**Product:** square candle lantern with glazed sides, a door and a carrying handle

**Who and why**
- For gift and garden shops whose customers want a lasting, repairable lantern for a table or a hook.
- Used indoors and on a porch. It is carried cold.

**Must take**
- A 38 mm tealight, or a pillar candle 50 mm across, 80 mm tall and 150 g. Flame up to 80 W.

**Use**
- Clear opening at least 60 x 120 mm; the door opens at least 120° and stays put on a level table.
- One finger undoes the door without tipping the empty lantern. A brush of the hand doesn't.
- At least 50 mm of hand room under the raised handle, which stays up when set and folds down for packing.
- The flame burns steadily with the door shut, in a breeze. Rain falling straight down misses the candle.
- At least 80 ml of spilled wax stays inside.
- It doesn't mark a varnished table.
- A broken pane can be replaced without undoing any permanent joint.

**Size and strength**
- At most 120 x 120 mm, and 400 mm high with the handle up.
- At most 0.8 kg empty.
- A 32 N pull on the handle, about four times the loaded weight, leaves no lasting bend.
- Empty, it stands on a 10° slope, door open or shut.

**Look and materials**
- Warm silver colour that can be repolished for years, with no coating to wear through.
- A star motif that shows by day and glows at night.
- Lead-free throughout.

**Business**
- 500 a year. Works cost at most €75, shop price about €190.
- Made by a small light-metalwork shop with three people at benches. Tooling budget €1,000; no press dies and no plating line.

## Design

## What the candle, the table and the hook ask

The 120 mm footprint has to include the door and its catch, so I make the body 100 mm square. A centred 50 mm pillar then stands about 22 mm from the side glass.

Three loads matter:

- **Hanging:** 32 N, or 16 N at each end of the handle.
- **Tipping:** the empty lantern weighs 7.1 N, with its centre of gravity about 120 mm up.
- **Heat:** 80 W under soldered joints, next to glass that must be free to move.

## Choices that shape the lantern

| Question | Taken | What loses, and why |
|---|---|---|
| Metal | Nickel silver | Brass needs plating for the colour; tinplate rusts at cut edges; stainless needs aggressive flux to soft-solder |
| Sheet | 0.5 mm, but 0.7 mm for the two ear panels; about 400 g in all | 0.7 mm throughout adds about 120 g: 845 g, over the limit |
| Body | Four angle posts between floor and roof | One wrapped 400 x 167 mm sheet loses four 73 x 140 mm windows, 61% of it, as scrap |
| Handle seat | Ears on two roof panels | A handle on the cap hangs everything from a soldered joint in the hot gas |
| Catch | Sliding wire bolt | A snap catch is pulled forwards 101 mm up, where 7.1 × 40 / 101 = 2.8 N tips the lantern |

## Standing on a slope

With the door wide open, the centre of gravity moves about 14 mm sideways. A 10° slope adds 120 × tan 10° = 21 mm, so the lantern needs support 35 mm out. A 75 mm plinth would touch 36.5 mm out, too near the limit for a door that swings. I make the plinth 90 mm square, and its rounded hems touch 44 mm out. It also holds the floor 13 mm off the table.

The floor tabs stand over the plinth's flange and could melt loose. The plinth is therefore soldered in eight short runs, two to a side and 25 mm from its middle, about 8 mm clear of floor tabs and posts.

## A roof that is chimney, shade and hanger

Four panels lean 24° from upright to an opening about 35 mm square. Above it, four tongues flare out to a round cap, and gas leaves between them. Each panel has a pierced star. Rain falling straight through a star lands at least 30 mm from the axis, clear of a 50 mm pillar that stands within 5 mm of the centre. A bare floor wouldn't hold it there, so a low candle ring of 54 mm bore is soldered on, and the pillar strays 2 mm at most.

The side tongues hook over the cap and run on as the ears. The pull therefore goes from ear to skirt in one piece of sheet, and the cap props the tongues apart. At the roof's throat the panel is 33 mm wide and the ear 13.2 mm further out. In 0.5 mm sheet that gives 16 × 13.2 / (33.1 × 0.5² / 6) ≈ 150 MPa without the cap's help, and I estimate that the panel would first yield locally at just under 32 N. The ear panels are therefore 0.7 mm thick, which leaves (0.5 / 0.7)² = 0.51 of the bending stress, about 80 MPa here.

Air enters round the panes and the door, which stands 0.5 mm off the posts at its rails. I estimate 0.1 l/s, about four times what the flame burns.

## Getting glass in after the soldering

Panes fitted before soldering would take the heat and be locked in. Instead, each fixed pane goes in afterwards, edge-on and leaning 27°, corner to corner through a 73 x 140 mm opening. A pane 155 mm high and 2 mm thick needs 72.2 x 139.0 mm. The doorway's hems narrow it to 71 mm, so the jamb and sill hems stop short of its corners.

The foot drops behind a floor tab, the top swings up, and a narrow roof tab is folded over it. Lifting that tab frees the pane; the rear one, whose ends lie behind the side panes, comes out after them.

## A bolt that one finger can lift

An upward pull at the loop's tip acts 103 mm from the plinth's far edge: 7.1 × 44 / 103 = 3.0 N tips the lantern. The bolt must lift well below that, yet not at a touch. Its two stems are bent slightly out of line, so they spring against the sleeves. I estimate 1.6 N; each bolt is adjusted to 1 to 2 N at the last try.

It reaches 9.7 mm into the keeper, lifts 13 mm and then clears it by 3.2 mm.

## Hinge and handle that stay put

One 1.8 mm pin passes through two post knuckles and a long door knuckle. Two slight kinks spring it against them, for an estimated drag of 4 Nmm. The 1.1 N door, centred 47 mm from the pin, needs 1.1 × 47 × sin 4° = 3.6 Nmm on a 4° slope.

The handle is 4.5 mm rod. Pulled at mid-span, it sees at most 16 × 33.75 / 8.95 = 60 MPa there. It needs 12 Nmm to stay where it is set. A wave washer at each pivot, squeezed 0.4 mm at 22 N/mm, gives 9 N and about 25 Nmm for the pair.

## Pieces at 500 a year, without dies

A €3,000 die set would break the tooling budget and add €6 to each lantern in its first year. The sheet is therefore laser cut and folded on a brake.

| Pieces | Material | Process | What it asks |
|---|---|---|---|
| Floor pan, plinth | 0.5 mm nickel silver | Laser, hems, brake | Corner reliefs |
| Posts, floor and roof tabs | same | Laser, brake; front posts hemmed; roof tab's lip folded by hand | Flanges long enough to fold |
| Roof and ear panels | same, but 0.7 mm for the ear panels | Laser cut and lightly engraved, brake | Star and rivet hole clear of bends; broken engraved lines |
| Cap | 0.5 mm nickel silver | Spun | Open, rising profile with a small flat |
| Door stiles, rails | same | Laser, open hem over a strip | Gap wider than the glass |
| Knuckles, sleeves, keeper | same | Laser, curled round a rod | A tail for the solder lap |
| Candle ring | same | Laser, curled round a bar | Ends 5 mm apart, so there is no seam to close |
| Bolt, hinge pin | 1.8 mm nickel silver wire | Bent; pin headed | Chamfered ends |
| Handle | 4.5 mm nickel silver rod, lead-free grade | Bent, ends flattened and pierced | Straight rod next to each flat |
| Rivets | Nickel silver bar, lead-free grade | Turned, then peened | Shoulder that sets the washer's squeeze |

Bought: 2 mm float glass cut to size, and stainless wave washers.

## Order of assembly

1. Solder the cap, panels and roof tabs into a roof, then rivet on the handle.
2. Solder floor tabs, candle ring, pan and posts; add the roof and the plinth.
3. Build the door round its pane, with the bolt captive in its sleeves.
4. Solder the post knuckles. Try the door on, mark the keeper's place and solder it with the door off.
5. Wash and polish. Fit the rear pane, then the side panes, and fold the roof tabs.
6. Hang the door, push in the pin and adjust the bolt.

## Check against the brief

| Target | Verdict |
|---|---|
| Candles; opening 60 x 120 mm | Both fit: 71 x 139 mm. The heat of an 80 W flame on the cap's soldered joints is to be tested |
| Door 120°, stays put | Opening met: 187°. Hold to be tested; estimated good to 4° |
| One-finger catch | To be tested: 1.6 N estimated, 3.0 N tips. Whether a brush of the hand leaves the bolt shot is to be tried too |
| Hand room 50 mm | Met: 58 mm above the cap |
| Handle stays up, folds | Folds 151° each way; hold to be tested |
| Steady flame, breeze | To be tested |
| Rain falling straight down | Met: a 50 mm pillar stays dry within 5 mm of the centre, and the candle ring lets it stray 2 mm at most |
| Wax 80 ml | Met: about 110 ml, or 84 ml round a 50 mm pillar, with the pan's corners soldered tight |
| Table not marked | To be tested |
| Pane replacement | Met for three panes; **missed** for the door, where a rail must be unsoldered. Folded tabs must hold the top rail instead of solder. How they grip the stiles beside the glass has to be worked out; the door's stiffness is then to be tested |
| 120 x 120 x 400 mm | Met: 109 x 105 x 349 mm |
| 0.8 kg | Met: 0.72 kg |
| 32 N pull | To be tested: first local yield in the 0.7 mm ear panel is estimated at 32 / 0.51, about 63 N, where 0.5 mm would have no margin |
| 10° slope | Met at rest: it tips at 18° shut, and at 14° with the door wide open, as (44 - 14) / 120 = tan 14°. The door swings on such a slope, and its jolt is to be tested |
| Colour, star, lead-free | Met: solid nickel silver, pierced stars, lead-free solder, rivet bar and handle rod |
| €75 works cost | Not costed; served by laser and brake work, separate posts and plain glass |
| €1,000 tooling, no dies or plating | No dies or plating needed; mandrel and fixtures not costed |

Two more weak spots stay open. The bolt doesn't drop by its own weight, so the user has to push it down, and the instructions must say so. The door's open stop has a short lever, so forcing the door past it strains the hinge. What the knuckles' soldered tails then take has to be worked out before release; if it is too much, the stop must move further from the pin.

The tests of the 32 N pull and of the door's swing on a slope hold up release, as a dropped or tipped lantern can hurt someone.

Not yet in the model that follows:

- Unsoldered top rail: it holds up release too, as the brief asks for what it gives.

design.py (build123d, millimetres) builds the pieces and their assembly, and ends with product, the parts list, where each made piece names the folder of its shop programs. Its other words: bodies: what moves as one, the first standing still; joins: how the copies of a body hold; joints: a tree, each at 0 in the pose drawn; after: joints that move first; holds_by: the pair that keeps a setting, or hand, or load; flexible: thin and springy; stops: copies that meet at the end of a range; order: each copy with the way it comes from, and how far; show: about six seconds of the product at work; set: formed after fitting; carries: the load of its use; yearly: how many are made in a year; spec: the ratings, loads, sizes and flows of such a product; turn: leaves its place by turning; aside: pushed off its place meanwhile.

FILE: design.py
"""Square candle lantern of soldered nickel silver sheet and glass."""
from math import acos, cos, degrees, hypot, radians, sin, sqrt, tan

from build123d import *


# Sheet and glass
T = 0.5  # all sheet but the ear panels
EAR_T = 0.7  # they carry the handle; the extra lies on their inner face
BEND_R = 0.5  # inside every fold, and up to 0.2 more in the ear panels
GAP = 0.05  # solder in a lap
HEM = 2  # leg of the hems inside the doorway and the plinth
GLASS, GLASS_PLAY = 2, 0.2  # thickness, and play on each face

# Body
WIDTH, BODY_H, POST_W = 100, 167, 13.5
PLINTH_W, PLINTH_H = 90, 13
PLINTH_FLANGE = 5  # soldered under the floor, in short runs
PLINTH_HEM_L, PLINTH_RELIEF = 85, 2.5  # the lantern stands on four rounded hems
FLOOR_EDGE = 12.5
JAMB_HEM_L, SILL_HEM_L = 124, 64  # they leave the doorway's corners free for a pane to pass aslant
LINTEL_HEM_L = 96  # its ends are the side panes' front stops
CORNER_GAP, RELIEF = 0.2, 1.5  # solder seals these corners, so the floor pan holds spilled wax; drawn open
SIDE_PANE_W, REAR_PANE_W, PANE_H = 93, 96, 155  # edges behind the posts and skirts
SIDE_PANE_Y = -0.35  # the side panes end in front of the rear one
TAB_W, TAB_LEG = 27, 6
TAB_PLAY = 0.4  # off the glass, so that a leaning pane's foot drops in
ROOF_TAB_W, ROOF_TAB_LIP = 8, 4  # narrow enough to fold by hand
HEADROOM = 0.8  # between a pane and its roof tab, which is folded to suit the glass
CANDLE_RING_R, CANDLE_RING_H, CANDLE_RING_ANGLE = 27, 5, 350  # inside radius; a 50 mm pillar strays 2 mm at most
FLOOR_W = WIDTH - 2 * (T + GAP)
PLINTH_WALL = PLINTH_H - BEND_R - T
EAVE_Z = PLINTH_H + BODY_H
WALL_X = FLOOR_W / 2 - T / 2  # middle of the floor's edges and the roof's skirts
PANE_X = WALL_X + T / 2 - EAR_T - GLASS_PLAY - GLASS / 2  # clear of the ear panels' skirts; the rear pane stands as far in
TAB_X = PANE_X - GLASS / 2 - TAB_PLAY - T / 2
PANE_Z = PLINTH_H + T + BEND_R - sqrt(BEND_R**2 - (BEND_R - GLASS_PLAY - EAR_T + T) ** 2)  # a pane stands in the floor's fold
ROOF_TAB_Z = PANE_Z + PANE_H + HEADROOM

# Roof: heights from the eaves, leans from the upright
SKIRT, ROOF_H, ROOF_LEAN = 14.5, 70, 24
TONGUE_H, TONGUE_LEAN = 20.5, 40
TIP_W, TIP_L, CAP_SLOPE = 13, 4, 30
EAR_X, EAR_R, EAR_HOLE, PIVOT_H = 31.5, 4.5, 3.7, 105.5  # outer face, round top, rivet's hole and its height
LAP_W, LAP_START, LAP_L = 5, 3, 79  # along the hips, under the next panel
ROOF_INSET, EAR_INSET = 0.25, 1.5  # of each panel's edge from the hip; solder closes the seam, drawn open
STAR_AT, STAR_R, STAR_WAIST, STAR_POINTS = 35, 10.5, 5, 5  # STAR_AT: up the slope
LINE_W, LINE_DEPTH = 0.3, 0.12  # the chased rosette is marked lightly by the laser
STROKE_ANGLE, STROKE_SHORT = 10, 1  # rings and border are separate strokes, with whole metal between them
RINGS, BORDER_R, BORDER_WAIST = (18, 21.5), 17, 7.5
SCALLOPS, SCALLOP_AT, SCALLOP_RADII = 27, 22.5, (1.1, 2.3)
BEAD_AT, BEAD_R, BEAD_ANGLES = 15, 1.4, (21, 36, 51)  # between two points of the star

# Cap
CAP_SHOULDER, CAP_CROWN_SLOPE = 20, 22  # radius at which the dome flattens, and its slope from there
BOSS_FOOT, BOSS_TOP, BOSS_H = 9.5, 4, 3.5
CAP_BLENDS = (60, 10, 9)

# Handle
ROD_D, BOW_R, NECK_R, NECK_ANGLE = 4.5, 27, 4.5, 54
FLAT_L, FLAT_END = 8.5, 5  # flattened length, and how much of it lies past the rivet
FLAT_T, FLAT_W = 0.4 * ROD_D, 1.96 * ROD_D
FLAT_BLEND = 1.2 * ROD_D  # the rod runs straight until it is round again
WASHER_BORE, WASHER_D, WASHER_T, WASHER_FREE = 3.7, 8, 0.15, 1.1  # a light spring washer of one wave, 22 N/mm
WASHER_GAP = 0.7  # squeezed to this, each gives 9 N: 25 Nmm at the handle, which needs 12 to stay up
FLAT_HOLE, SHOULDER_D, SHOULDER_L, TAIL_D = 2.6, 3.5, WASHER_GAP + EAR_T, 2.5
HEAD_D, HEAD_H, HEAD_LAND = 7, 1.5, 0.3
PEEN_D, PEEN_H = 6, 1.3
ROD_X = EAR_X + ROD_D / 2
BOW_X = ROD_X + NECK_R - (NECK_R + BOW_R) * cos(radians(NECK_ANGLE))  # half the straight top
PIVOT_Z = EAVE_Z + PIVOT_H

# Door
DOOR_W, DOOR_H, CHANNEL_W = 90, 169, 5.5
RAIL_SHORT = 1  # the rails end short of the hinge side, so the open door stops on the whole stile
DOOR_PANE_W, DOOR_PANE_H = 86.5, 166  # edges inside the channels
DOOR_GAP = 0.5  # between the shut door and the posts; the flame draws its air round the door and the panes
STILE_R = GLASS / 2 + GLASS_PLAY
RAIL_R = STILE_R + T + GAP
STILE_L = DOOR_H - 2 * (RAIL_R + T)
DOOR_Y = -(WIDTH / 2 + DOOR_GAP + T + RAIL_R)
DOOR_Z = EAVE_Z - DOOR_H
DOOR_PANE_Z = DOOR_Z + T + RAIL_R - sqrt(RAIL_R**2 - (GLASS / 2) ** 2)  # it stands in the lower rail

# Hinge and bolt
WIRE_D, WIRE_CHAMFER = 1.8, 0.4
RUNNING_R, KEEPER_R = 1.05, 1.4  # inside the curls: running on the wire, catching it
WIRE_PLAY = RUNNING_R - WIRE_D / 2
CURL_ANGLE, TAIL, TAIL_RELIEF = 300, 7, 1  # the tails lie behind the door, cut back to pass each other
CRANK_ANGLE = 20  # in the tail of a post knuckle
AXIS_X = 47.2  # of the hinge pin, and on the left of the bolt
AXIS_Y = -(WIDTH / 2 + DOOR_GAP + T + RUNNING_R)
KEEPER_Y = -(WIDTH / 2 + GAP + T + KEEPER_R)
KNUCKLE_L, LOWER_KNUCKLE_Z, UPPER_KNUCKLE_Z, END_PLAY = 26, 32, 141, 0.5
DOOR_KNUCKLE_L = UPPER_KNUCKLE_Z - LOWER_KNUCKLE_Z - KNUCKLE_L - END_PLAY
PIN_L = UPPER_KNUCKLE_Z + KNUCKLE_L - LOWER_KNUCKLE_Z  # one pin through all three knuckles
PIN_HEAD_D, PIN_HEAD_H = 2.8, 1
PIN_LEAN, PIN_BEND_R, PIN_FREE = 0.6, 20, 2.5  # each end as it sits, and sprung so many degrees more: 4 Nmm of drag
SLEEVE_L, LOWER_SLEEVE_Z, UPPER_SLEEVE_Z, KEEPER_Z = 16, 82, 117.5, 65
BOLT_ABOVE, BOLT_BELOW = 35, 30  # from the loop
LOOP_REACH, LOOP_ROOT_R = 11, 2.5
LOOP_R = 1.7  # the loop is not pinched quite shut
BOLT_LEAN, BOLT_FREE = 0.6, 0.7  # each stem as it sits, and sprung so many degrees more; the loop is pinched or eased until it lifts at 1 to 2 N
LOOP_SEAT = LOOP_R + LOOP_ROOT_R - sqrt((LOOP_ROOT_R - WIRE_D / 2) ** 2 - (LOOP_ROOT_R - RUNNING_R - WIRE_PLAY) ** 2)
LOOP_Z = LOWER_SLEEVE_Z + SLEEVE_L + LOOP_SEAT
BOLT_LIFT = UPPER_SLEEVE_Z - LOOP_SEAT - LOOP_Z
DOOR_SHUT, DOOR_SWING, HANDLE_SWING, BOLT_SWING = -0.3, 187.3, 151.5, [-26, 128]

UPRIGHT = (Align.CENTER, Align.CENTER, Align.MIN)


def leaning(start, lean, length):
    """The point that lies so far up a line which leans inward from start."""
    return start[0] - length * sin(radians(lean)), start[1] + length * cos(radians(lean))


# Middle lines of the folded strips
EAVE = (WALL_X, 0)
THROAT = leaning(EAVE, ROOF_LEAN, ROOF_H / cos(radians(ROOF_LEAN)))
RIM = leaning(THROAT, -TONGUE_LEAN, TONGUE_H / cos(radians(TONGUE_LEAN)))
EAR_RIM = leaning(RIM, -TONGUE_LEAN, (EAR_T - T) / cos(radians(TONGUE_LEAN - CAP_SLOPE)))  # room for the cap in the thicker hook
EAR_FOOT = leaning(EAR_RIM, 90 - CAP_SLOPE, (EAR_RIM[0] - EAR_X + T / 2) / cos(radians(CAP_SLOPE)))
CAP_RIM = leaning(leaning(RIM, 90 - CAP_SLOPE, BEND_R + T), 180 - CAP_SLOPE, 1.5 * T + GAP)  # inner edge
TIP_SAG = (hypot(CAP_RIM[0] - TIP_L, TIP_W / 2) - CAP_RIM[0] + TIP_L) * sin(radians(CAP_SLOPE))  # of a flat tip in the round cap
PROP = leaning(CAP_RIM, 180 - CAP_SLOPE, T / 2 + GAP + TIP_SAG)
ROOF_LINE = [(WALL_X, -SKIRT), EAVE, THROAT, PROP, leaning(PROP, 90 - CAP_SLOPE, TIP_L)]
FRONT_LINE = [(WALL_X, BEND_R + T - SKIRT), *ROOF_LINE[1:]]
EAR_LINE = [(WALL_X, -SKIRT), EAVE, THROAT, EAR_RIM, EAR_FOOT, (EAR_FOOT[0], PIVOT_H + EAR_R)]
HIP_Y = WALL_X - (T + GAP) / cos(radians(ROOF_LEAN))
HIP_ANGLE = degrees(acos(sin(radians(ROOF_LEAN)) ** 2))
TAB_FOOT_X = WALL_X - T - GAP
ROOF_TAB_LINE = [(TAB_X, T / 2 - ROOF_TAB_LIP), (TAB_X, T / 2), (TAB_FOOT_X, T / 2), (TAB_FOOT_X, EAVE_Z - ROOF_TAB_Z - T)]
FLOOR_TAB_LINE = [(TAB_X - TAB_LEG, T / 2), (TAB_X, T / 2), (TAB_X, TAB_LEG)]
POST_LINE = [(-POST_W, -T / 2), (-T / 2, -T / 2), (-T / 2, -POST_W)]
SLOPE = Plane(Pos(WALL_X, 0, 0) * Rot(Y=-ROOF_LEAN) * Location(Plane.YZ) * Pos(0, STAR_AT, T / 2))  # outer face, at the star
CURL_START = leaning((0, 0), CRANK_ANGLE, RUNNING_R + T / 2)
FOOT_Y = RUNNING_R + T / 2 + DOOR_GAP - GAP
CRANK_LINE = [(TAIL, FOOT_Y), (CURL_START[0] + (FOOT_Y - CURL_START[1]) / tan(radians(CRANK_ANGLE)), FOOT_Y), CURL_START]

# Middle lines of the wires
PIN_KINKS = [(WIRE_PLAY, KNUCKLE_L), (WIRE_PLAY, PIN_L - KNUCKLE_L)]
PIN_LINE = [leaning(PIN_KINKS[0], 180 - PIN_LEAN, KNUCKLE_L), *PIN_KINKS, leaning(PIN_KINKS[1], PIN_LEAN, KNUCKLE_L + PIN_HEAD_H)]
LOWER_STEM = [leaning((WIRE_PLAY, -LOOP_R), 180 - BOLT_LEAN, BOLT_BELOW - LOOP_R), (WIRE_PLAY, -LOOP_R), (LOOP_R - LOOP_REACH, -LOOP_R)]
UPPER_STEM = [(LOOP_R - LOOP_REACH, LOOP_R), (WIRE_PLAY, LOOP_R), leaning((WIRE_PLAY, LOOP_R), BOLT_LEAN, BOLT_ABOVE - LOOP_R)]


def strip(line, thick=T):
    """Section of a strip that is folded at each corner of its middle line; what is thicker than T lies on the line's left."""
    with BuildSketch() as section:
        for side, amount in ((Side.LEFT, thick - T / 2), (Side.RIGHT, T / 2)):
            with BuildLine():
                FilletPolyline(*line, radius=BEND_R + thick - T / 2)
                offset(amount=amount, side=side)
            make_face()
    return section.sketch


def curled(radius, angle, tail, leg, relief, length):
    """A strip along z, curled about the origin: its tail lies at +y and points to +x, its leg at -y."""
    with BuildPart() as piece:
        with BuildSketch(Plane.YZ):
            with Locations((radius + T / 2, 0)):
                Rectangle(T, length)
        revolve(axis=Axis.Z, revolution_arc=angle)
        if tail:
            with Locations((tail / 2, radius + T / 2)):
                Box(tail, T, length - 2 * relief)
        if leg:
            with Locations((leg / 2, -radius - T / 2)):
                Box(leg, T, length)
    return piece.part


def hem(edge, along, outward, length):
    """An inward hem; edge is the middle of the edge that takes it, on the outer face."""
    place = Plane(Vector(edge) - Vector(outward) * (BEND_R + T), Vector(outward).cross(Vector(along)), along)
    return place * curled(BEND_R, 180, 0, HEM, 0, length)


def hemmed(piece, *where):
    with BuildPart() as whole:
        add(piece)
        add(hem(*where))
    return whole.part


def star(tip, waist):
    """Corners of an upright star."""
    return [Vector(0, waist if k % 2 else tip).rotate(Axis.Z, 180 * k / STAR_POINTS) for k in range(2 * STAR_POINTS)]


def border():
    """Both ends of each stroke of the star's border."""
    corners = star(BORDER_R, BORDER_WAIST)
    sides = [(a, b, (b - a).normalized() * STROKE_SHORT) for a, b in zip(corners, corners[1:] + corners[:1])]
    return [(a + short, b - short) for a, b, short in sides]


def pan(width, height, relief):
    """A square with its four edges turned up."""
    with BuildPart() as tray:
        Box(width, width, height, align=UPRIGHT)
        fillet(tray.edges().group_by(Axis.Z)[0], BEND_R + T)
        offset(amount=-T, openings=tray.faces().sort_by(Axis.Z)[-1])
        with GridLocations(width, width, 2, 2):
            Box(2 * (T + CORNER_GAP), 2 * (T + CORNER_GAP), height, align=UPRIGHT, mode=Mode.SUBTRACT)
            Box(2 * relief, 2 * relief, RELIEF, align=UPRIGHT, mode=Mode.SUBTRACT)
    return tray.part


def make_floor_pan():
    return hemmed(pan(FLOOR_W, FLOOR_EDGE, RELIEF), (0, -FLOOR_W / 2, FLOOR_EDGE), (-1, 0, 0), (0, -1, 0), SILL_HEM_L)


def make_plinth():
    with BuildPart() as plinth:
        add(pan(PLINTH_W, PLINTH_WALL, PLINTH_RELIEF))
        with BuildSketch():
            RectangleRounded(PLINTH_W - 2 * PLINTH_FLANGE, PLINTH_W - 2 * PLINTH_FLANGE, PLINTH_FLANGE)
        extrude(amount=T, mode=Mode.SUBTRACT)
        with PolarLocations(0, 4):
            add(hem((0, -PLINTH_W / 2, PLINTH_WALL), (-1, 0, 0), (0, -1, 0), PLINTH_HEM_L))
    return plinth.part


def make_candle_ring():
    """It keeps a pillar candle in the dry middle of the floor."""
    return curled(CANDLE_RING_R, CANDLE_RING_ANGLE, 0, 0, 0, CANDLE_RING_H)


def make_post():
    with BuildPart() as post:
        with BuildSketch():
            add(strip(POST_LINE))
        extrude(amount=BODY_H)
    return post.part


def make_door_post():
    return hemmed(make_post(), (-POST_W, 0, BODY_H / 2), (0, 0, 1), (0, 1, 0), JAMB_HEM_L)


def tab(line, width):
    with BuildPart() as cleat:
        with BuildSketch(Plane.XZ):
            add(strip(line))
        extrude(amount=width / 2, both=True)
    return cleat.part


def make_floor_tab():
    return tab(FLOOR_TAB_LINE, TAB_W)


def make_roof_tab():  # soldered up against the eave as a plain angle; its lip is folded over the pane after glazing
    return tab(ROOF_TAB_LINE, ROOF_TAB_W)


def rosette():
    """Rings, scallops and beads round the star."""
    with BuildSketch() as pattern:
        for radius in RINGS:
            with PolarLocations(0, SCALLOPS, 90):
                SlotArc(Edge.make_circle(radius, start_angle=-STROKE_ANGLE / 2, end_angle=STROKE_ANGLE / 2), LINE_W)
        for start, end in border():
            SlotCenterPoint((start + end) / 2, end, LINE_W)
        for angle in BEAD_ANGLES:
            with PolarLocations(BEAD_AT, STAR_POINTS, 90 + angle):
                Circle(BEAD_R + LINE_W / 2)
                Circle(BEAD_R - LINE_W / 2, mode=Mode.SUBTRACT)
        for radius in SCALLOP_RADII:
            with PolarLocations(SCALLOP_AT, SCALLOPS, 90):
                SlotArc(Edge.make_circle(radius, start_angle=-90, end_angle=90), LINE_W)
    return pattern.sketch


def panel(line, inset, top, thick=T):
    """One side of the roof, facing +x: skirt, slope with its star, and a tongue that carries the cap."""
    edge = [(WALL_X - inset, -SKIRT), (WALL_X - inset, 0), (THROAT[0] - inset, ROOF_H), (TIP_W / 2, line[3][1]), *top]
    with BuildPart() as side:
        with BuildSketch(Plane.XZ):
            add(strip(line, thick))
        extrude(amount=WALL_X, both=True)
        with BuildSketch(Plane.YZ):
            Polygon(*edge, *[(-y, z) for y, z in reversed(edge)], align=None)
            with Locations((0, PIVOT_H)):
                Circle(EAR_R)
        extrude(amount=WIDTH, mode=Mode.INTERSECT)
        with BuildSketch(SLOPE):
            Polygon(*star(STAR_R, STAR_WAIST), align=None)
        extrude(amount=-thick, mode=Mode.SUBTRACT)
        with BuildSketch(SLOPE):
            add(rosette())
        extrude(amount=-LINE_DEPTH, mode=Mode.SUBTRACT)
    return side.part


def make_roof_panel():
    return panel(ROOF_LINE, ROOF_INSET, [(TIP_W / 2, PIVOT_H)])


def make_front_panel():
    side = panel(FRONT_LINE, ROOF_INSET, [(TIP_W / 2, PIVOT_H)])
    return hemmed(side, (FLOOR_W / 2, 0, FRONT_LINE[0][1]), (0, 1, 0), (1, 0, 0), LINTEL_HEM_L)


def make_ear_panel():
    """The tongue hooks over the cap and runs on as the handle's ear, so the lantern doesn't hang from the cap; the cap props the tongues apart."""
    hip = Vector(-tan(radians(ROOF_LEAN)), -tan(radians(ROOF_LEAN)), 1).normalized()
    with BuildPart() as side:
        add(panel(EAR_LINE, EAR_INSET, [(TIP_W / 2, EAR_FOOT[1]), (EAR_R, PIVOT_H)], EAR_T))
        with BuildSketch(Plane(Vector(WALL_X, HIP_Y, 0) + hip * LAP_START, hip.cross(SLOPE.z_dir), hip)):
            add(strip([(-EAR_INSET, 0), (0, 0), leaning((0, 0), HIP_ANGLE - 90, LAP_W)], EAR_T))
        lap = extrude(amount=LAP_L)
        mirror(lap, Plane.XZ)
        with Locations(Plane.YZ.offset(EAR_X) * Pos(0, PIVOT_H)):
            Hole(EAR_HOLE / 2, EAR_T)
    return side.part


def cap_inside():
    """The cap's inner profile from the rim to the axis."""
    shoulder = (CAP_SHOULDER, (CAP_RIM[0] - CAP_SHOULDER) * tan(radians(CAP_SLOPE)))
    foot = (BOSS_FOOT, shoulder[1] + (CAP_SHOULDER - BOSS_FOOT) * tan(radians(CAP_CROWN_SLOPE)))
    top = foot[1] + BOSS_H
    with BuildLine() as profile:
        FilletPolyline((CAP_RIM[0], 0), shoulder, foot, (BOSS_TOP, top), (0, top), radius=CAP_BLENDS)
    return profile.wire()


def make_cap():
    with BuildPart() as cap:
        with BuildSketch(Plane.XZ):
            with BuildLine():
                add(cap_inside())
                offset(amount=T, side=Side.RIGHT)
            make_face()
        revolve(axis=Axis.Z)
    return cap.part


def make_handle():
    """Origin between the rivets."""
    neck_z = FLAT_L - FLAT_END + FLAT_BLEND
    with BuildPart() as handle:
        with BuildSketch(Plane.XY.offset(-FLAT_END)):
            with Locations((EAR_X + FLAT_T / 2, 0)):
                Rectangle(FLAT_T, FLAT_W)
        extrude(amount=FLAT_L)
        with BuildSketch(Plane.XY.offset(neck_z)):
            with Locations((ROD_X, 0)):
                Circle(ROD_D / 2)
        rod = handle.pending_faces[0]
        loft([handle.faces().sort_by(Axis.Z)[-1], rod])
        with BuildLine(Plane.XZ) as path:
            neck = JernArc((ROD_X, neck_z), (0, 1), NECK_R, -NECK_ANGLE)
            bow = JernArc(neck @ 1, neck % 1, BOW_R, 90 + NECK_ANGLE)
            PolarLine(bow @ 1, BOW_X, 180)
        sweep(rod, path.wire())
        with Locations(Plane.YZ.offset(EAR_X + FLAT_T)):
            Hole(FLAT_HOLE / 2, FLAT_T)
        mirror(about=Plane.YZ)
    return handle.part


def rivet_blank(tail):
    """A shoulder rivet before it is set; origin on the shoulder's seat."""
    rim = (HEAD_D / 2, SHOULDER_L + HEAD_LAND)
    with BuildPart() as blank:
        with BuildSketch(Plane.XZ):
            with BuildLine():
                Polyline((0, SHOULDER_L + HEAD_H), (0, -tail), (TAIL_D / 2, -tail), (TAIL_D / 2, 0), (SHOULDER_D / 2, 0),
                         (SHOULDER_D / 2, SHOULDER_L), (HEAD_D / 2, SHOULDER_L), rim)
                TangentArc((0, SHOULDER_L + HEAD_H), rim, tangent=(1, 0))
            make_face()
        revolve(axis=Axis.Z)
    return blank.part


def make_rivet():
    """Its head lies inside, on the washer; its shoulder turns in the ear, and its tail is peened on the handle from outside."""
    with BuildPart() as rivet:
        add(rivet_blank(FLAT_T))
        with BuildSketch(Plane.XZ):
            with BuildLine():
                Polyline((0, -FLAT_T - PEEN_H), (0, -FLAT_T), (PEEN_D / 2, -FLAT_T))
                TangentArc((0, -FLAT_T - PEEN_H), (PEEN_D / 2, -FLAT_T), tangent=(1, 0))
            make_face()
        revolve(axis=Axis.Z)
    return rivet.part

def make_wave_washer():
    """As it sits, squeezed between the ear and the rivet's head."""
    with BuildPart() as washer:
        with BuildSketch(Plane.XZ):
            with BuildLine():
                ThreePointArc((-WASHER_D / 2, 0), (0, WASHER_GAP - WASHER_T), (WASHER_D / 2, 0))
                offset(amount=WASHER_T, side=Side.LEFT)
            make_face()
        extrude(amount=WASHER_D, both=True)
        Cylinder(WASHER_D / 2, WASHER_GAP, align=UPRIGHT, mode=Mode.INTERSECT)
        Hole(WASHER_BORE / 2)
    return washer.part


def channel(radius, length):
    """Sizes of a round-backed channel for curled()."""
    return radius, 180, CHANNEL_W - radius - T, CHANNEL_W - radius - T, 0, length


def knuckle(radius, length):
    """Sizes of a knuckle, sleeve or keeper for curled()."""
    return radius, CURL_ANGLE, TAIL, 0, TAIL_RELIEF, length


def make_door_stile():
    return curled(*channel(STILE_R, STILE_L))


def make_door_rail():
    return curled(*channel(RAIL_R, DOOR_W - RAIL_SHORT))


def make_post_knuckle():
    """Its cranked tail stands the hinge off the post by the door's gap."""
    with BuildPart() as piece:
        add(Rot(Z=CRANK_ANGLE) * curled(RUNNING_R, CURL_ANGLE - CRANK_ANGLE, 0, 0, 0, KNUCKLE_L))
        with BuildSketch():
            add(strip(CRANK_LINE))
        extrude(amount=KNUCKLE_L / 2 - TAIL_RELIEF, both=True)
    return piece.part


def make_door_knuckle():
    return curled(*knuckle(RUNNING_R, DOOR_KNUCKLE_L))


def make_bolt_sleeve():
    return curled(*knuckle(RUNNING_R, SLEEVE_L))


def make_keeper():
    return curled(*knuckle(KEEPER_R, SLEEVE_L))


def make_hinge_pin():
    """Pushed in last. Two slight kinks spring it against all three knuckles, so it stays in and the door stays where it is left."""
    with BuildPart() as pin:
        with BuildLine(Plane.XZ) as path:
            FilletPolyline(*PIN_LINE, radius=PIN_BEND_R)
        with BuildSketch(Plane(path.line @ 0, z_dir=path.line % 0)):
            Circle(WIRE_D / 2)
        sweep(path=path.wire())
        with BuildSketch(pin.faces().sort_by(Axis.Z)[-1]):
            Circle(PIN_HEAD_D / 2)
        extrude(amount=-PIN_HEAD_H)
        chamfer([pin.faces().sort_by(Axis.Z)[k].edge() for k in (0, -1)], WIRE_CHAMFER)
    return pin.part

def make_bolt():
    """Origin on its axis, level with the finger loop. Its stems are sprung against the sleeves, so it stays shot or lifted."""
    with BuildPart() as bolt:
        with BuildLine(Plane.XZ) as path:
            FilletPolyline(*LOWER_STEM, radius=LOOP_ROOT_R)
            ThreePointArc(LOWER_STEM[-1], (-LOOP_REACH, 0), UPPER_STEM[0])
            FilletPolyline(*UPPER_STEM, radius=LOOP_ROOT_R)
        with BuildSketch(Plane(path.line @ 0, z_dir=path.line % 0)):
            Circle(WIRE_D / 2)
        sweep(path=path.wire())
        chamfer([face.edge() for face in bolt.faces().filter_by(GeomType.PLANE)], WIRE_CHAMFER)
    return bolt.part


def pane(width, height):
    with BuildPart() as glass:
        Box(width, GLASS, height, align=UPRIGHT)
    return glass.part


def make_side_pane():
    return pane(SIDE_PANE_W, PANE_H)


def make_rear_pane():
    return pane(REAR_PANE_W, PANE_H)


def make_door_pane():
    return pane(DOOR_PANE_W, DOOR_PANE_H)


if __name__ == "__main__":
    post, floor_tab, roof_tab, side_pane = make_post(), make_floor_tab(), make_roof_tab(), make_side_pane()
    door_post, ear_panel, rivet, washer = make_door_post(), make_ear_panel(), make_rivet(), make_wave_washer()
    stile, rail, post_knuckle, sleeve = make_door_stile(), make_door_rail(), make_post_knuckle(), make_bolt_sleeve()
    stile_x, rail_z, door_mid = DOOR_W / 2 - STILE_R - T, STILE_L / 2, DOOR_Z + DOOR_H / 2
    glazed = (0, 90, 180)  # right, rear, left
    assembly = Compound(children=[
        Location((0, 0, PLINTH_H), (180, 0, 0)) * make_plinth(),  # Plinth-1
        Location((0, 0, PLINTH_H)) * make_floor_pan(),  # Floor pan-1
        Location((0, 0, PLINTH_H + T + CANDLE_RING_H / 2)) * make_candle_ring(),  # Candle ring-1
        *[Rot(Z=a) * Pos(WIDTH / 2, WIDTH / 2, PLINTH_H) * post for a in (0, 90)],  # Post
        Location((-WIDTH / 2, -WIDTH / 2, PLINTH_H), (0, 0, 180)) * door_post,  # Door post-1
        Location((WIDTH / 2, -WIDTH / 2, EAVE_Z), (180, 0, 0)) * door_post,  # Door post-2
        *[Rot(Z=a) * Pos(Z=PLINTH_H + T) * floor_tab for a in glazed],  # Floor tab
        *[Rot(Z=a) * Pos(x, 0, ROOF_TAB_Z) * roof_tab for a, x in zip(glazed, (T - EAR_T, 0, T - EAR_T))],  # Roof tab
        *[Location((x, SIDE_PANE_Y, PANE_Z), (0, 0, 90)) * side_pane for x in (PANE_X, -PANE_X)],  # Side pane
        Location((0, PANE_X, PANE_Z)) * make_rear_pane(),  # Rear pane-1
        Location((0, 0, EAVE_Z), (0, 0, 270)) * make_front_panel(),  # Front panel-1
        Location((0, 0, EAVE_Z), (0, 0, 90)) * make_roof_panel(),  # Roof panel-1
        *[Rot(Z=a) * Pos(Z=EAVE_Z) * ear_panel for a in (0, 180)],  # Ear panel
        Location((0, 0, EAVE_Z + CAP_RIM[1])) * make_cap(),  # Cap-1
        Location((0, 0, PIVOT_Z)) * make_handle(),  # Handle-1
        *[Rot(Z=a) * Location((EAR_X, 0, PIVOT_Z), (0, -90, 0)) * rivet for a in (0, 180)],  # Rivet
        *[Rot(Z=a) * Location((EAR_X - EAR_T, 0, PIVOT_Z), (0, -90, 0)) * washer for a in (0, 180)],  # Wave washer
        Location((0, DOOR_Y, DOOR_PANE_Z)) * make_door_pane(),  # Door pane-1
        Location((-stile_x, DOOR_Y, door_mid)) * stile,  # Door stile-1
        Location((stile_x, DOOR_Y, door_mid), (0, 180, 0)) * stile,  # Door stile-2
        Location((-RAIL_SHORT / 2, DOOR_Y, door_mid - rail_z), (0, -90, 0)) * rail,  # Door rail-1
        Location((-RAIL_SHORT / 2, DOOR_Y, door_mid + rail_z), (0, 90, 0)) * rail,  # Door rail-2
        *[Location((AXIS_X, AXIS_Y, z + KNUCKLE_L / 2), (0, 180, 0)) * post_knuckle for z in (LOWER_KNUCKLE_Z, UPPER_KNUCKLE_Z)],  # Post knuckle
        Location((AXIS_X, AXIS_Y, LOWER_KNUCKLE_Z + KNUCKLE_L + DOOR_KNUCKLE_L / 2), (0, 180, 0)) * make_door_knuckle(),  # Door knuckle-1
        Location((AXIS_X, AXIS_Y, LOWER_KNUCKLE_Z)) * make_hinge_pin(),  # Hinge pin-1
        *[Location((-AXIS_X, AXIS_Y, z + SLEEVE_L / 2)) * sleeve for z in (LOWER_SLEEVE_Z, UPPER_SLEEVE_Z)],  # Bolt sleeve
        Location((-AXIS_X, KEEPER_Y, KEEPER_Z + SLEEVE_L / 2)) * make_keeper(),  # Keeper-1
        Location((-AXIS_X, AXIS_Y, LOOP_Z)) * make_bolt(),  # Bolt-1
    ])

MADE = ["Plinth", "Floor pan", "Candle ring", "Post", "Door post", "Floor tab", "Roof panel", "Front panel", "Ear panel", "Cap", "Handle",
        "Door stile", "Door rail", "Post knuckle", "Door knuckle", "Hinge pin", "Bolt sleeve", "Keeper", "Bolt"]
METAL = "nickel silver"
PANELS = ["Ear panel-1", "Roof panel-1", "Ear panel-2", "Front panel-1"]  # right, rear, left, front
POSTS = ["Post-1", "Post-2", "Door post-1", "Door post-2"]  # each follows the panel of its number
SOLDERED = [  # lead-free soft solder, by iron
    ("Plinth-1", "Floor pan-1"),
    ("Candle ring-1", "Floor pan-1"),
    *[(name, "Floor pan-1") for name in POSTS],
    *[(f"Floor tab-{k}", "Floor pan-1") for k in (1, 2, 3)],
    *[(f"Roof tab-{k + 1}", PANELS[k]) for k in range(3)],
    *[(POSTS[k - n], PANELS[k]) for k in range(4) for n in (0, 1)],
    *[(PANELS[k], PANELS[k - 1]) for k in range(4)],
    *[("Cap-1", name) for name in PANELS],
    ("Post knuckle-1", "Door post-2"), ("Post knuckle-2", "Door post-2"), ("Keeper-1", "Door post-1"),
    *[(f"Door rail-{k}", f"Door stile-{n}") for k in (1, 2) for n in (1, 2)],
    ("Door knuckle-1", "Door stile-2"),
    ("Bolt sleeve-1", "Door stile-1"), ("Bolt sleeve-2", "Door stile-1"),
]
UP, DOWN, LEFT, RIGHT, FRONT, BACK = [0, 0, 1], [0, 0, -1], [-1, 0, 0], [1, 0, 0], [0, -1, 0], [0, 1, 0]
GLAZE_LEAN, GLAZE_PIVOT, GLAZE_SHIFT = 27, (25, 17), (-11.5, 2.3)  # a pane's lean on its way in, its pivot, and its shift to the opening (out, up)


def put(copies, way, travel):
    return {"put": copies.split(", "), "from": way, "travel": travel}


def glaze(copy, wall, opening):
    """A pane slides aslant through an opening, corner to corner; its foot drops behind the floor tab and its top swings up."""
    wall, opening = Vector(wall), Vector(opening)
    pivot = wall * GLAZE_PIVOT[0] + Vector(0, 0, GLAZE_PIVOT[1])
    centred = wall * GLAZE_SHIFT[0] + Vector(0, 0, GLAZE_SHIFT[1])
    return {"put": [copy], "turn": {"at": list(pivot), "axis": list(wall.cross(Vector(UP))), "angle": GLAZE_LEAN},
            "path": [list(centred), list(opening * 1.1 * WIDTH)]}


def glass(width, height):
    return {"bought": f"clear float glass {width} x {height} x {GLASS}, cut within 0.5, edges smoothed", "material": "glass", "finish": "clear",
            "grams": round(width * height * GLASS * 0.0025)}


product = {
    "name": "Candle lantern",
    "yearly": 500,
    "pieces": {
        **{name: {"folder": name.lower().replace(" ", "_"), "material": METAL, "finish": METAL} for name in MADE},
        "Side pane": glass(SIDE_PANE_W, PANE_H),
        "Rear pane": glass(REAR_PANE_W, PANE_H),
        "Door pane": glass(DOOR_PANE_W, DOOR_PANE_H),
        "Rivet": {"folder": "rivet", "material": METAL, "finish": METAL, "set": True},
        "Roof tab": {"folder": "roof_tab", "material": METAL, "finish": METAL, "set": True},
        "Wave washer": {"bought": f"single-wave spring washer {WASHER_BORE} x {WASHER_D} x {WASHER_T}, free height {WASHER_FREE}, 9 N at {WASHER_GAP}",
                        "material": "stainless spring steel 301", "finish": "stainless steel", "flexible": True},
    },
    "bodies": {
        "frame": ["Floor pan-1"],
        "door": ["Door pane-1", "Door stile-1", "Door stile-2", "Door rail-1", "Door rail-2", "Door knuckle-1",
                 "Bolt sleeve-1", "Bolt sleeve-2"],
        "bolt": ["Bolt-1"],
        "handle": ["Handle-1", "Rivet-1", "Rivet-2"],
    },
    "joins": [[a, b, "solder"] for a, b in SOLDERED] + [[f"Rivet-{k}", "Handle-1", "stake"] for k in (1, 2)]
    + [["Hinge pin-1", "Post knuckle-2", "rests"]],  # on its head; it pulls out to take the door off
    "joints": [
        {"name": "door", "type": "hinge", "on": "frame", "moves": "door", "at": [AXIS_X, AXIS_Y, LOOP_Z], "axis": UP,
         "range": [DOOR_SHUT, DOOR_SWING], "after": {"bolt.slide": BOLT_LIFT}, "holds_by": ["Hinge pin-1", "Door knuckle-1"]},
        {"name": "bolt", "type": "turn-slide", "on": "door", "moves": "bolt", "at": [-AXIS_X, AXIS_Y, LOOP_Z], "axis": UP,
         "range": {"slide": [0, BOLT_LIFT], "turn": BOLT_SWING}, "holds_by": ["Bolt-1", "Bolt sleeve-2"]},
        {"name": "handle", "type": "hinge", "on": "frame", "moves": "handle", "at": [0, 0, PIVOT_Z], "axis": RIGHT,
         "range": [-HANDLE_SWING, HANDLE_SWING], "holds_by": ["Wave washer-1", "Rivet-1"]},  # both washers brake it; one is named
    ],
    "stops": [
        {"joint": "door", "at": DOOR_SHUT, "between": ["Bolt sleeve-1", "Door post-1"]},
        {"joint": "door", "at": DOOR_SWING, "between": ["Door stile-2", "Door post-2"]},
        {"joint": "bolt.slide", "at": 0, "between": ["Bolt-1", "Bolt sleeve-1"]},
        {"joint": "bolt.slide", "at": BOLT_LIFT, "between": ["Bolt-1", "Bolt sleeve-2"]},
        {"joint": "handle", "at": HANDLE_SWING, "between": ["Handle-1", "Front panel-1"]},
        {"joint": "handle", "at": -HANDLE_SWING, "between": ["Handle-1", "Roof panel-1"]},
    ],
    "order": [
        {"group": "roof", "steps": [
            {"put": ["Cap-1"]},
            put("Ear panel-1", RIGHT, 40), put("Ear panel-2", LEFT, 40),
            put("Front panel-1", [0, -1, -tan(radians(CAP_SLOPE))], 40), put("Roof panel-1", [0, 1, -tan(radians(CAP_SLOPE))], 40),
            put("Roof tab-1, Roof tab-2, Roof tab-3", DOWN, 30),
            put("Handle-1", UP, 20),
            {"group": "right rivet", "steps": [{"put": ["Rivet-1"]}, put("Wave washer-1", RIGHT, 10)]},
            {"group": "left rivet", "steps": [{"put": ["Rivet-2"]}, put("Wave washer-2", LEFT, 10)]},
            {"put": ["@right rivet"], "path": [[-9, 0, 0], [0, 0, 20]]}, {"put": ["@left rivet"], "path": [[9, 0, 0], [0, 0, 20]]}]},
        {"group": "body", "steps": [
            {"put": ["Floor pan-1"]},
            put("Floor tab-1, Floor tab-2, Floor tab-3", UP, 20),  # each set off its wall by a gauge strip
            put("Candle ring-1", UP, 20),
            put(", ".join(POSTS), UP, 20),  # posts and pan stand on one flat plate, held square in its fixture
            put("@roof", UP, 30),  # eaves flush with the tops of the posts
            put("Plinth-1", DOWN, 20),  # eight short runs of solder, clear of the floor tabs and posts
            put("Post knuckle-1, Post knuckle-2", FRONT, 15),  # soldered on the bare frame, lined up on a stainless rod
            put("Keeper-1", FRONT, 15),  # scribed from a trial fit of the door, and soldered with the door off
            glaze("Rear pane-1", BACK, RIGHT), glaze("Side pane-1", RIGHT, FRONT), glaze("Side pane-2", LEFT, FRONT)]},
        {"group": "bolt stile", "steps": [  # the bolt is blacked with graphite, so solder doesn't take on it
            {"put": ["Door stile-1"]}, put("Bolt sleeve-1", LEFT, 15), put("Bolt-1", UP, 30), put("Bolt sleeve-2", UP, 70)]},
        {"group": "hinge stile", "steps": [{"put": ["Door stile-2"]}, put("Door knuckle-1", RIGHT, 15)]},
        {"group": "door", "steps": [
            {"put": ["Door pane-1"]}, put("@bolt stile", LEFT, 15), put("@hinge stile", RIGHT, 15),
            put("Door rail-1", DOWN, 15), put("Door rail-2", UP, 15)]},
        {"put": ["@door"]},
        {**put("@body", BACK, 30), "aside": {"Bolt-1": [0, 0, BOLT_LIFT]}},  # the door is hung with its bolt lifted, and takes no solder
        put("Hinge pin-1", UP, 140),
    ],
    "show": [
        {"move": {"bolt.slide": BOLT_LIFT}, "seconds": 0.6},
        {"move": {"bolt.turn": 60}, "seconds": 0.4},
        {"move": {"door": 120}, "seconds": 1.3},
        {"move": {"handle": -HANDLE_SWING}, "seconds": 1},
        {"move": {"door": 0}, "seconds": 1.3},
        {"move": {"bolt.turn": 0}, "seconds": 0.3},
        {"move": {"bolt.slide": 0}, "seconds": 0.3},
        {"move": {"handle": 0}, "seconds": 1},
    ],
    "carries": [{"on": ["Floor pan-1"], "newtons": 1.5}],  # a pillar candle
    "spec": {"size": [109, 105, 349], "grams": 720,
             "loads": [{"on": "Handle-1", "newtons": 32, "way": UP}],  # about 4 x its weight with a candle
             "flows": [{"of": "air", "in": [0, -WIDTH / 2, PLINTH_H + 2], "out": [0, 0, EAVE_Z + ROOF_H]}]},
}
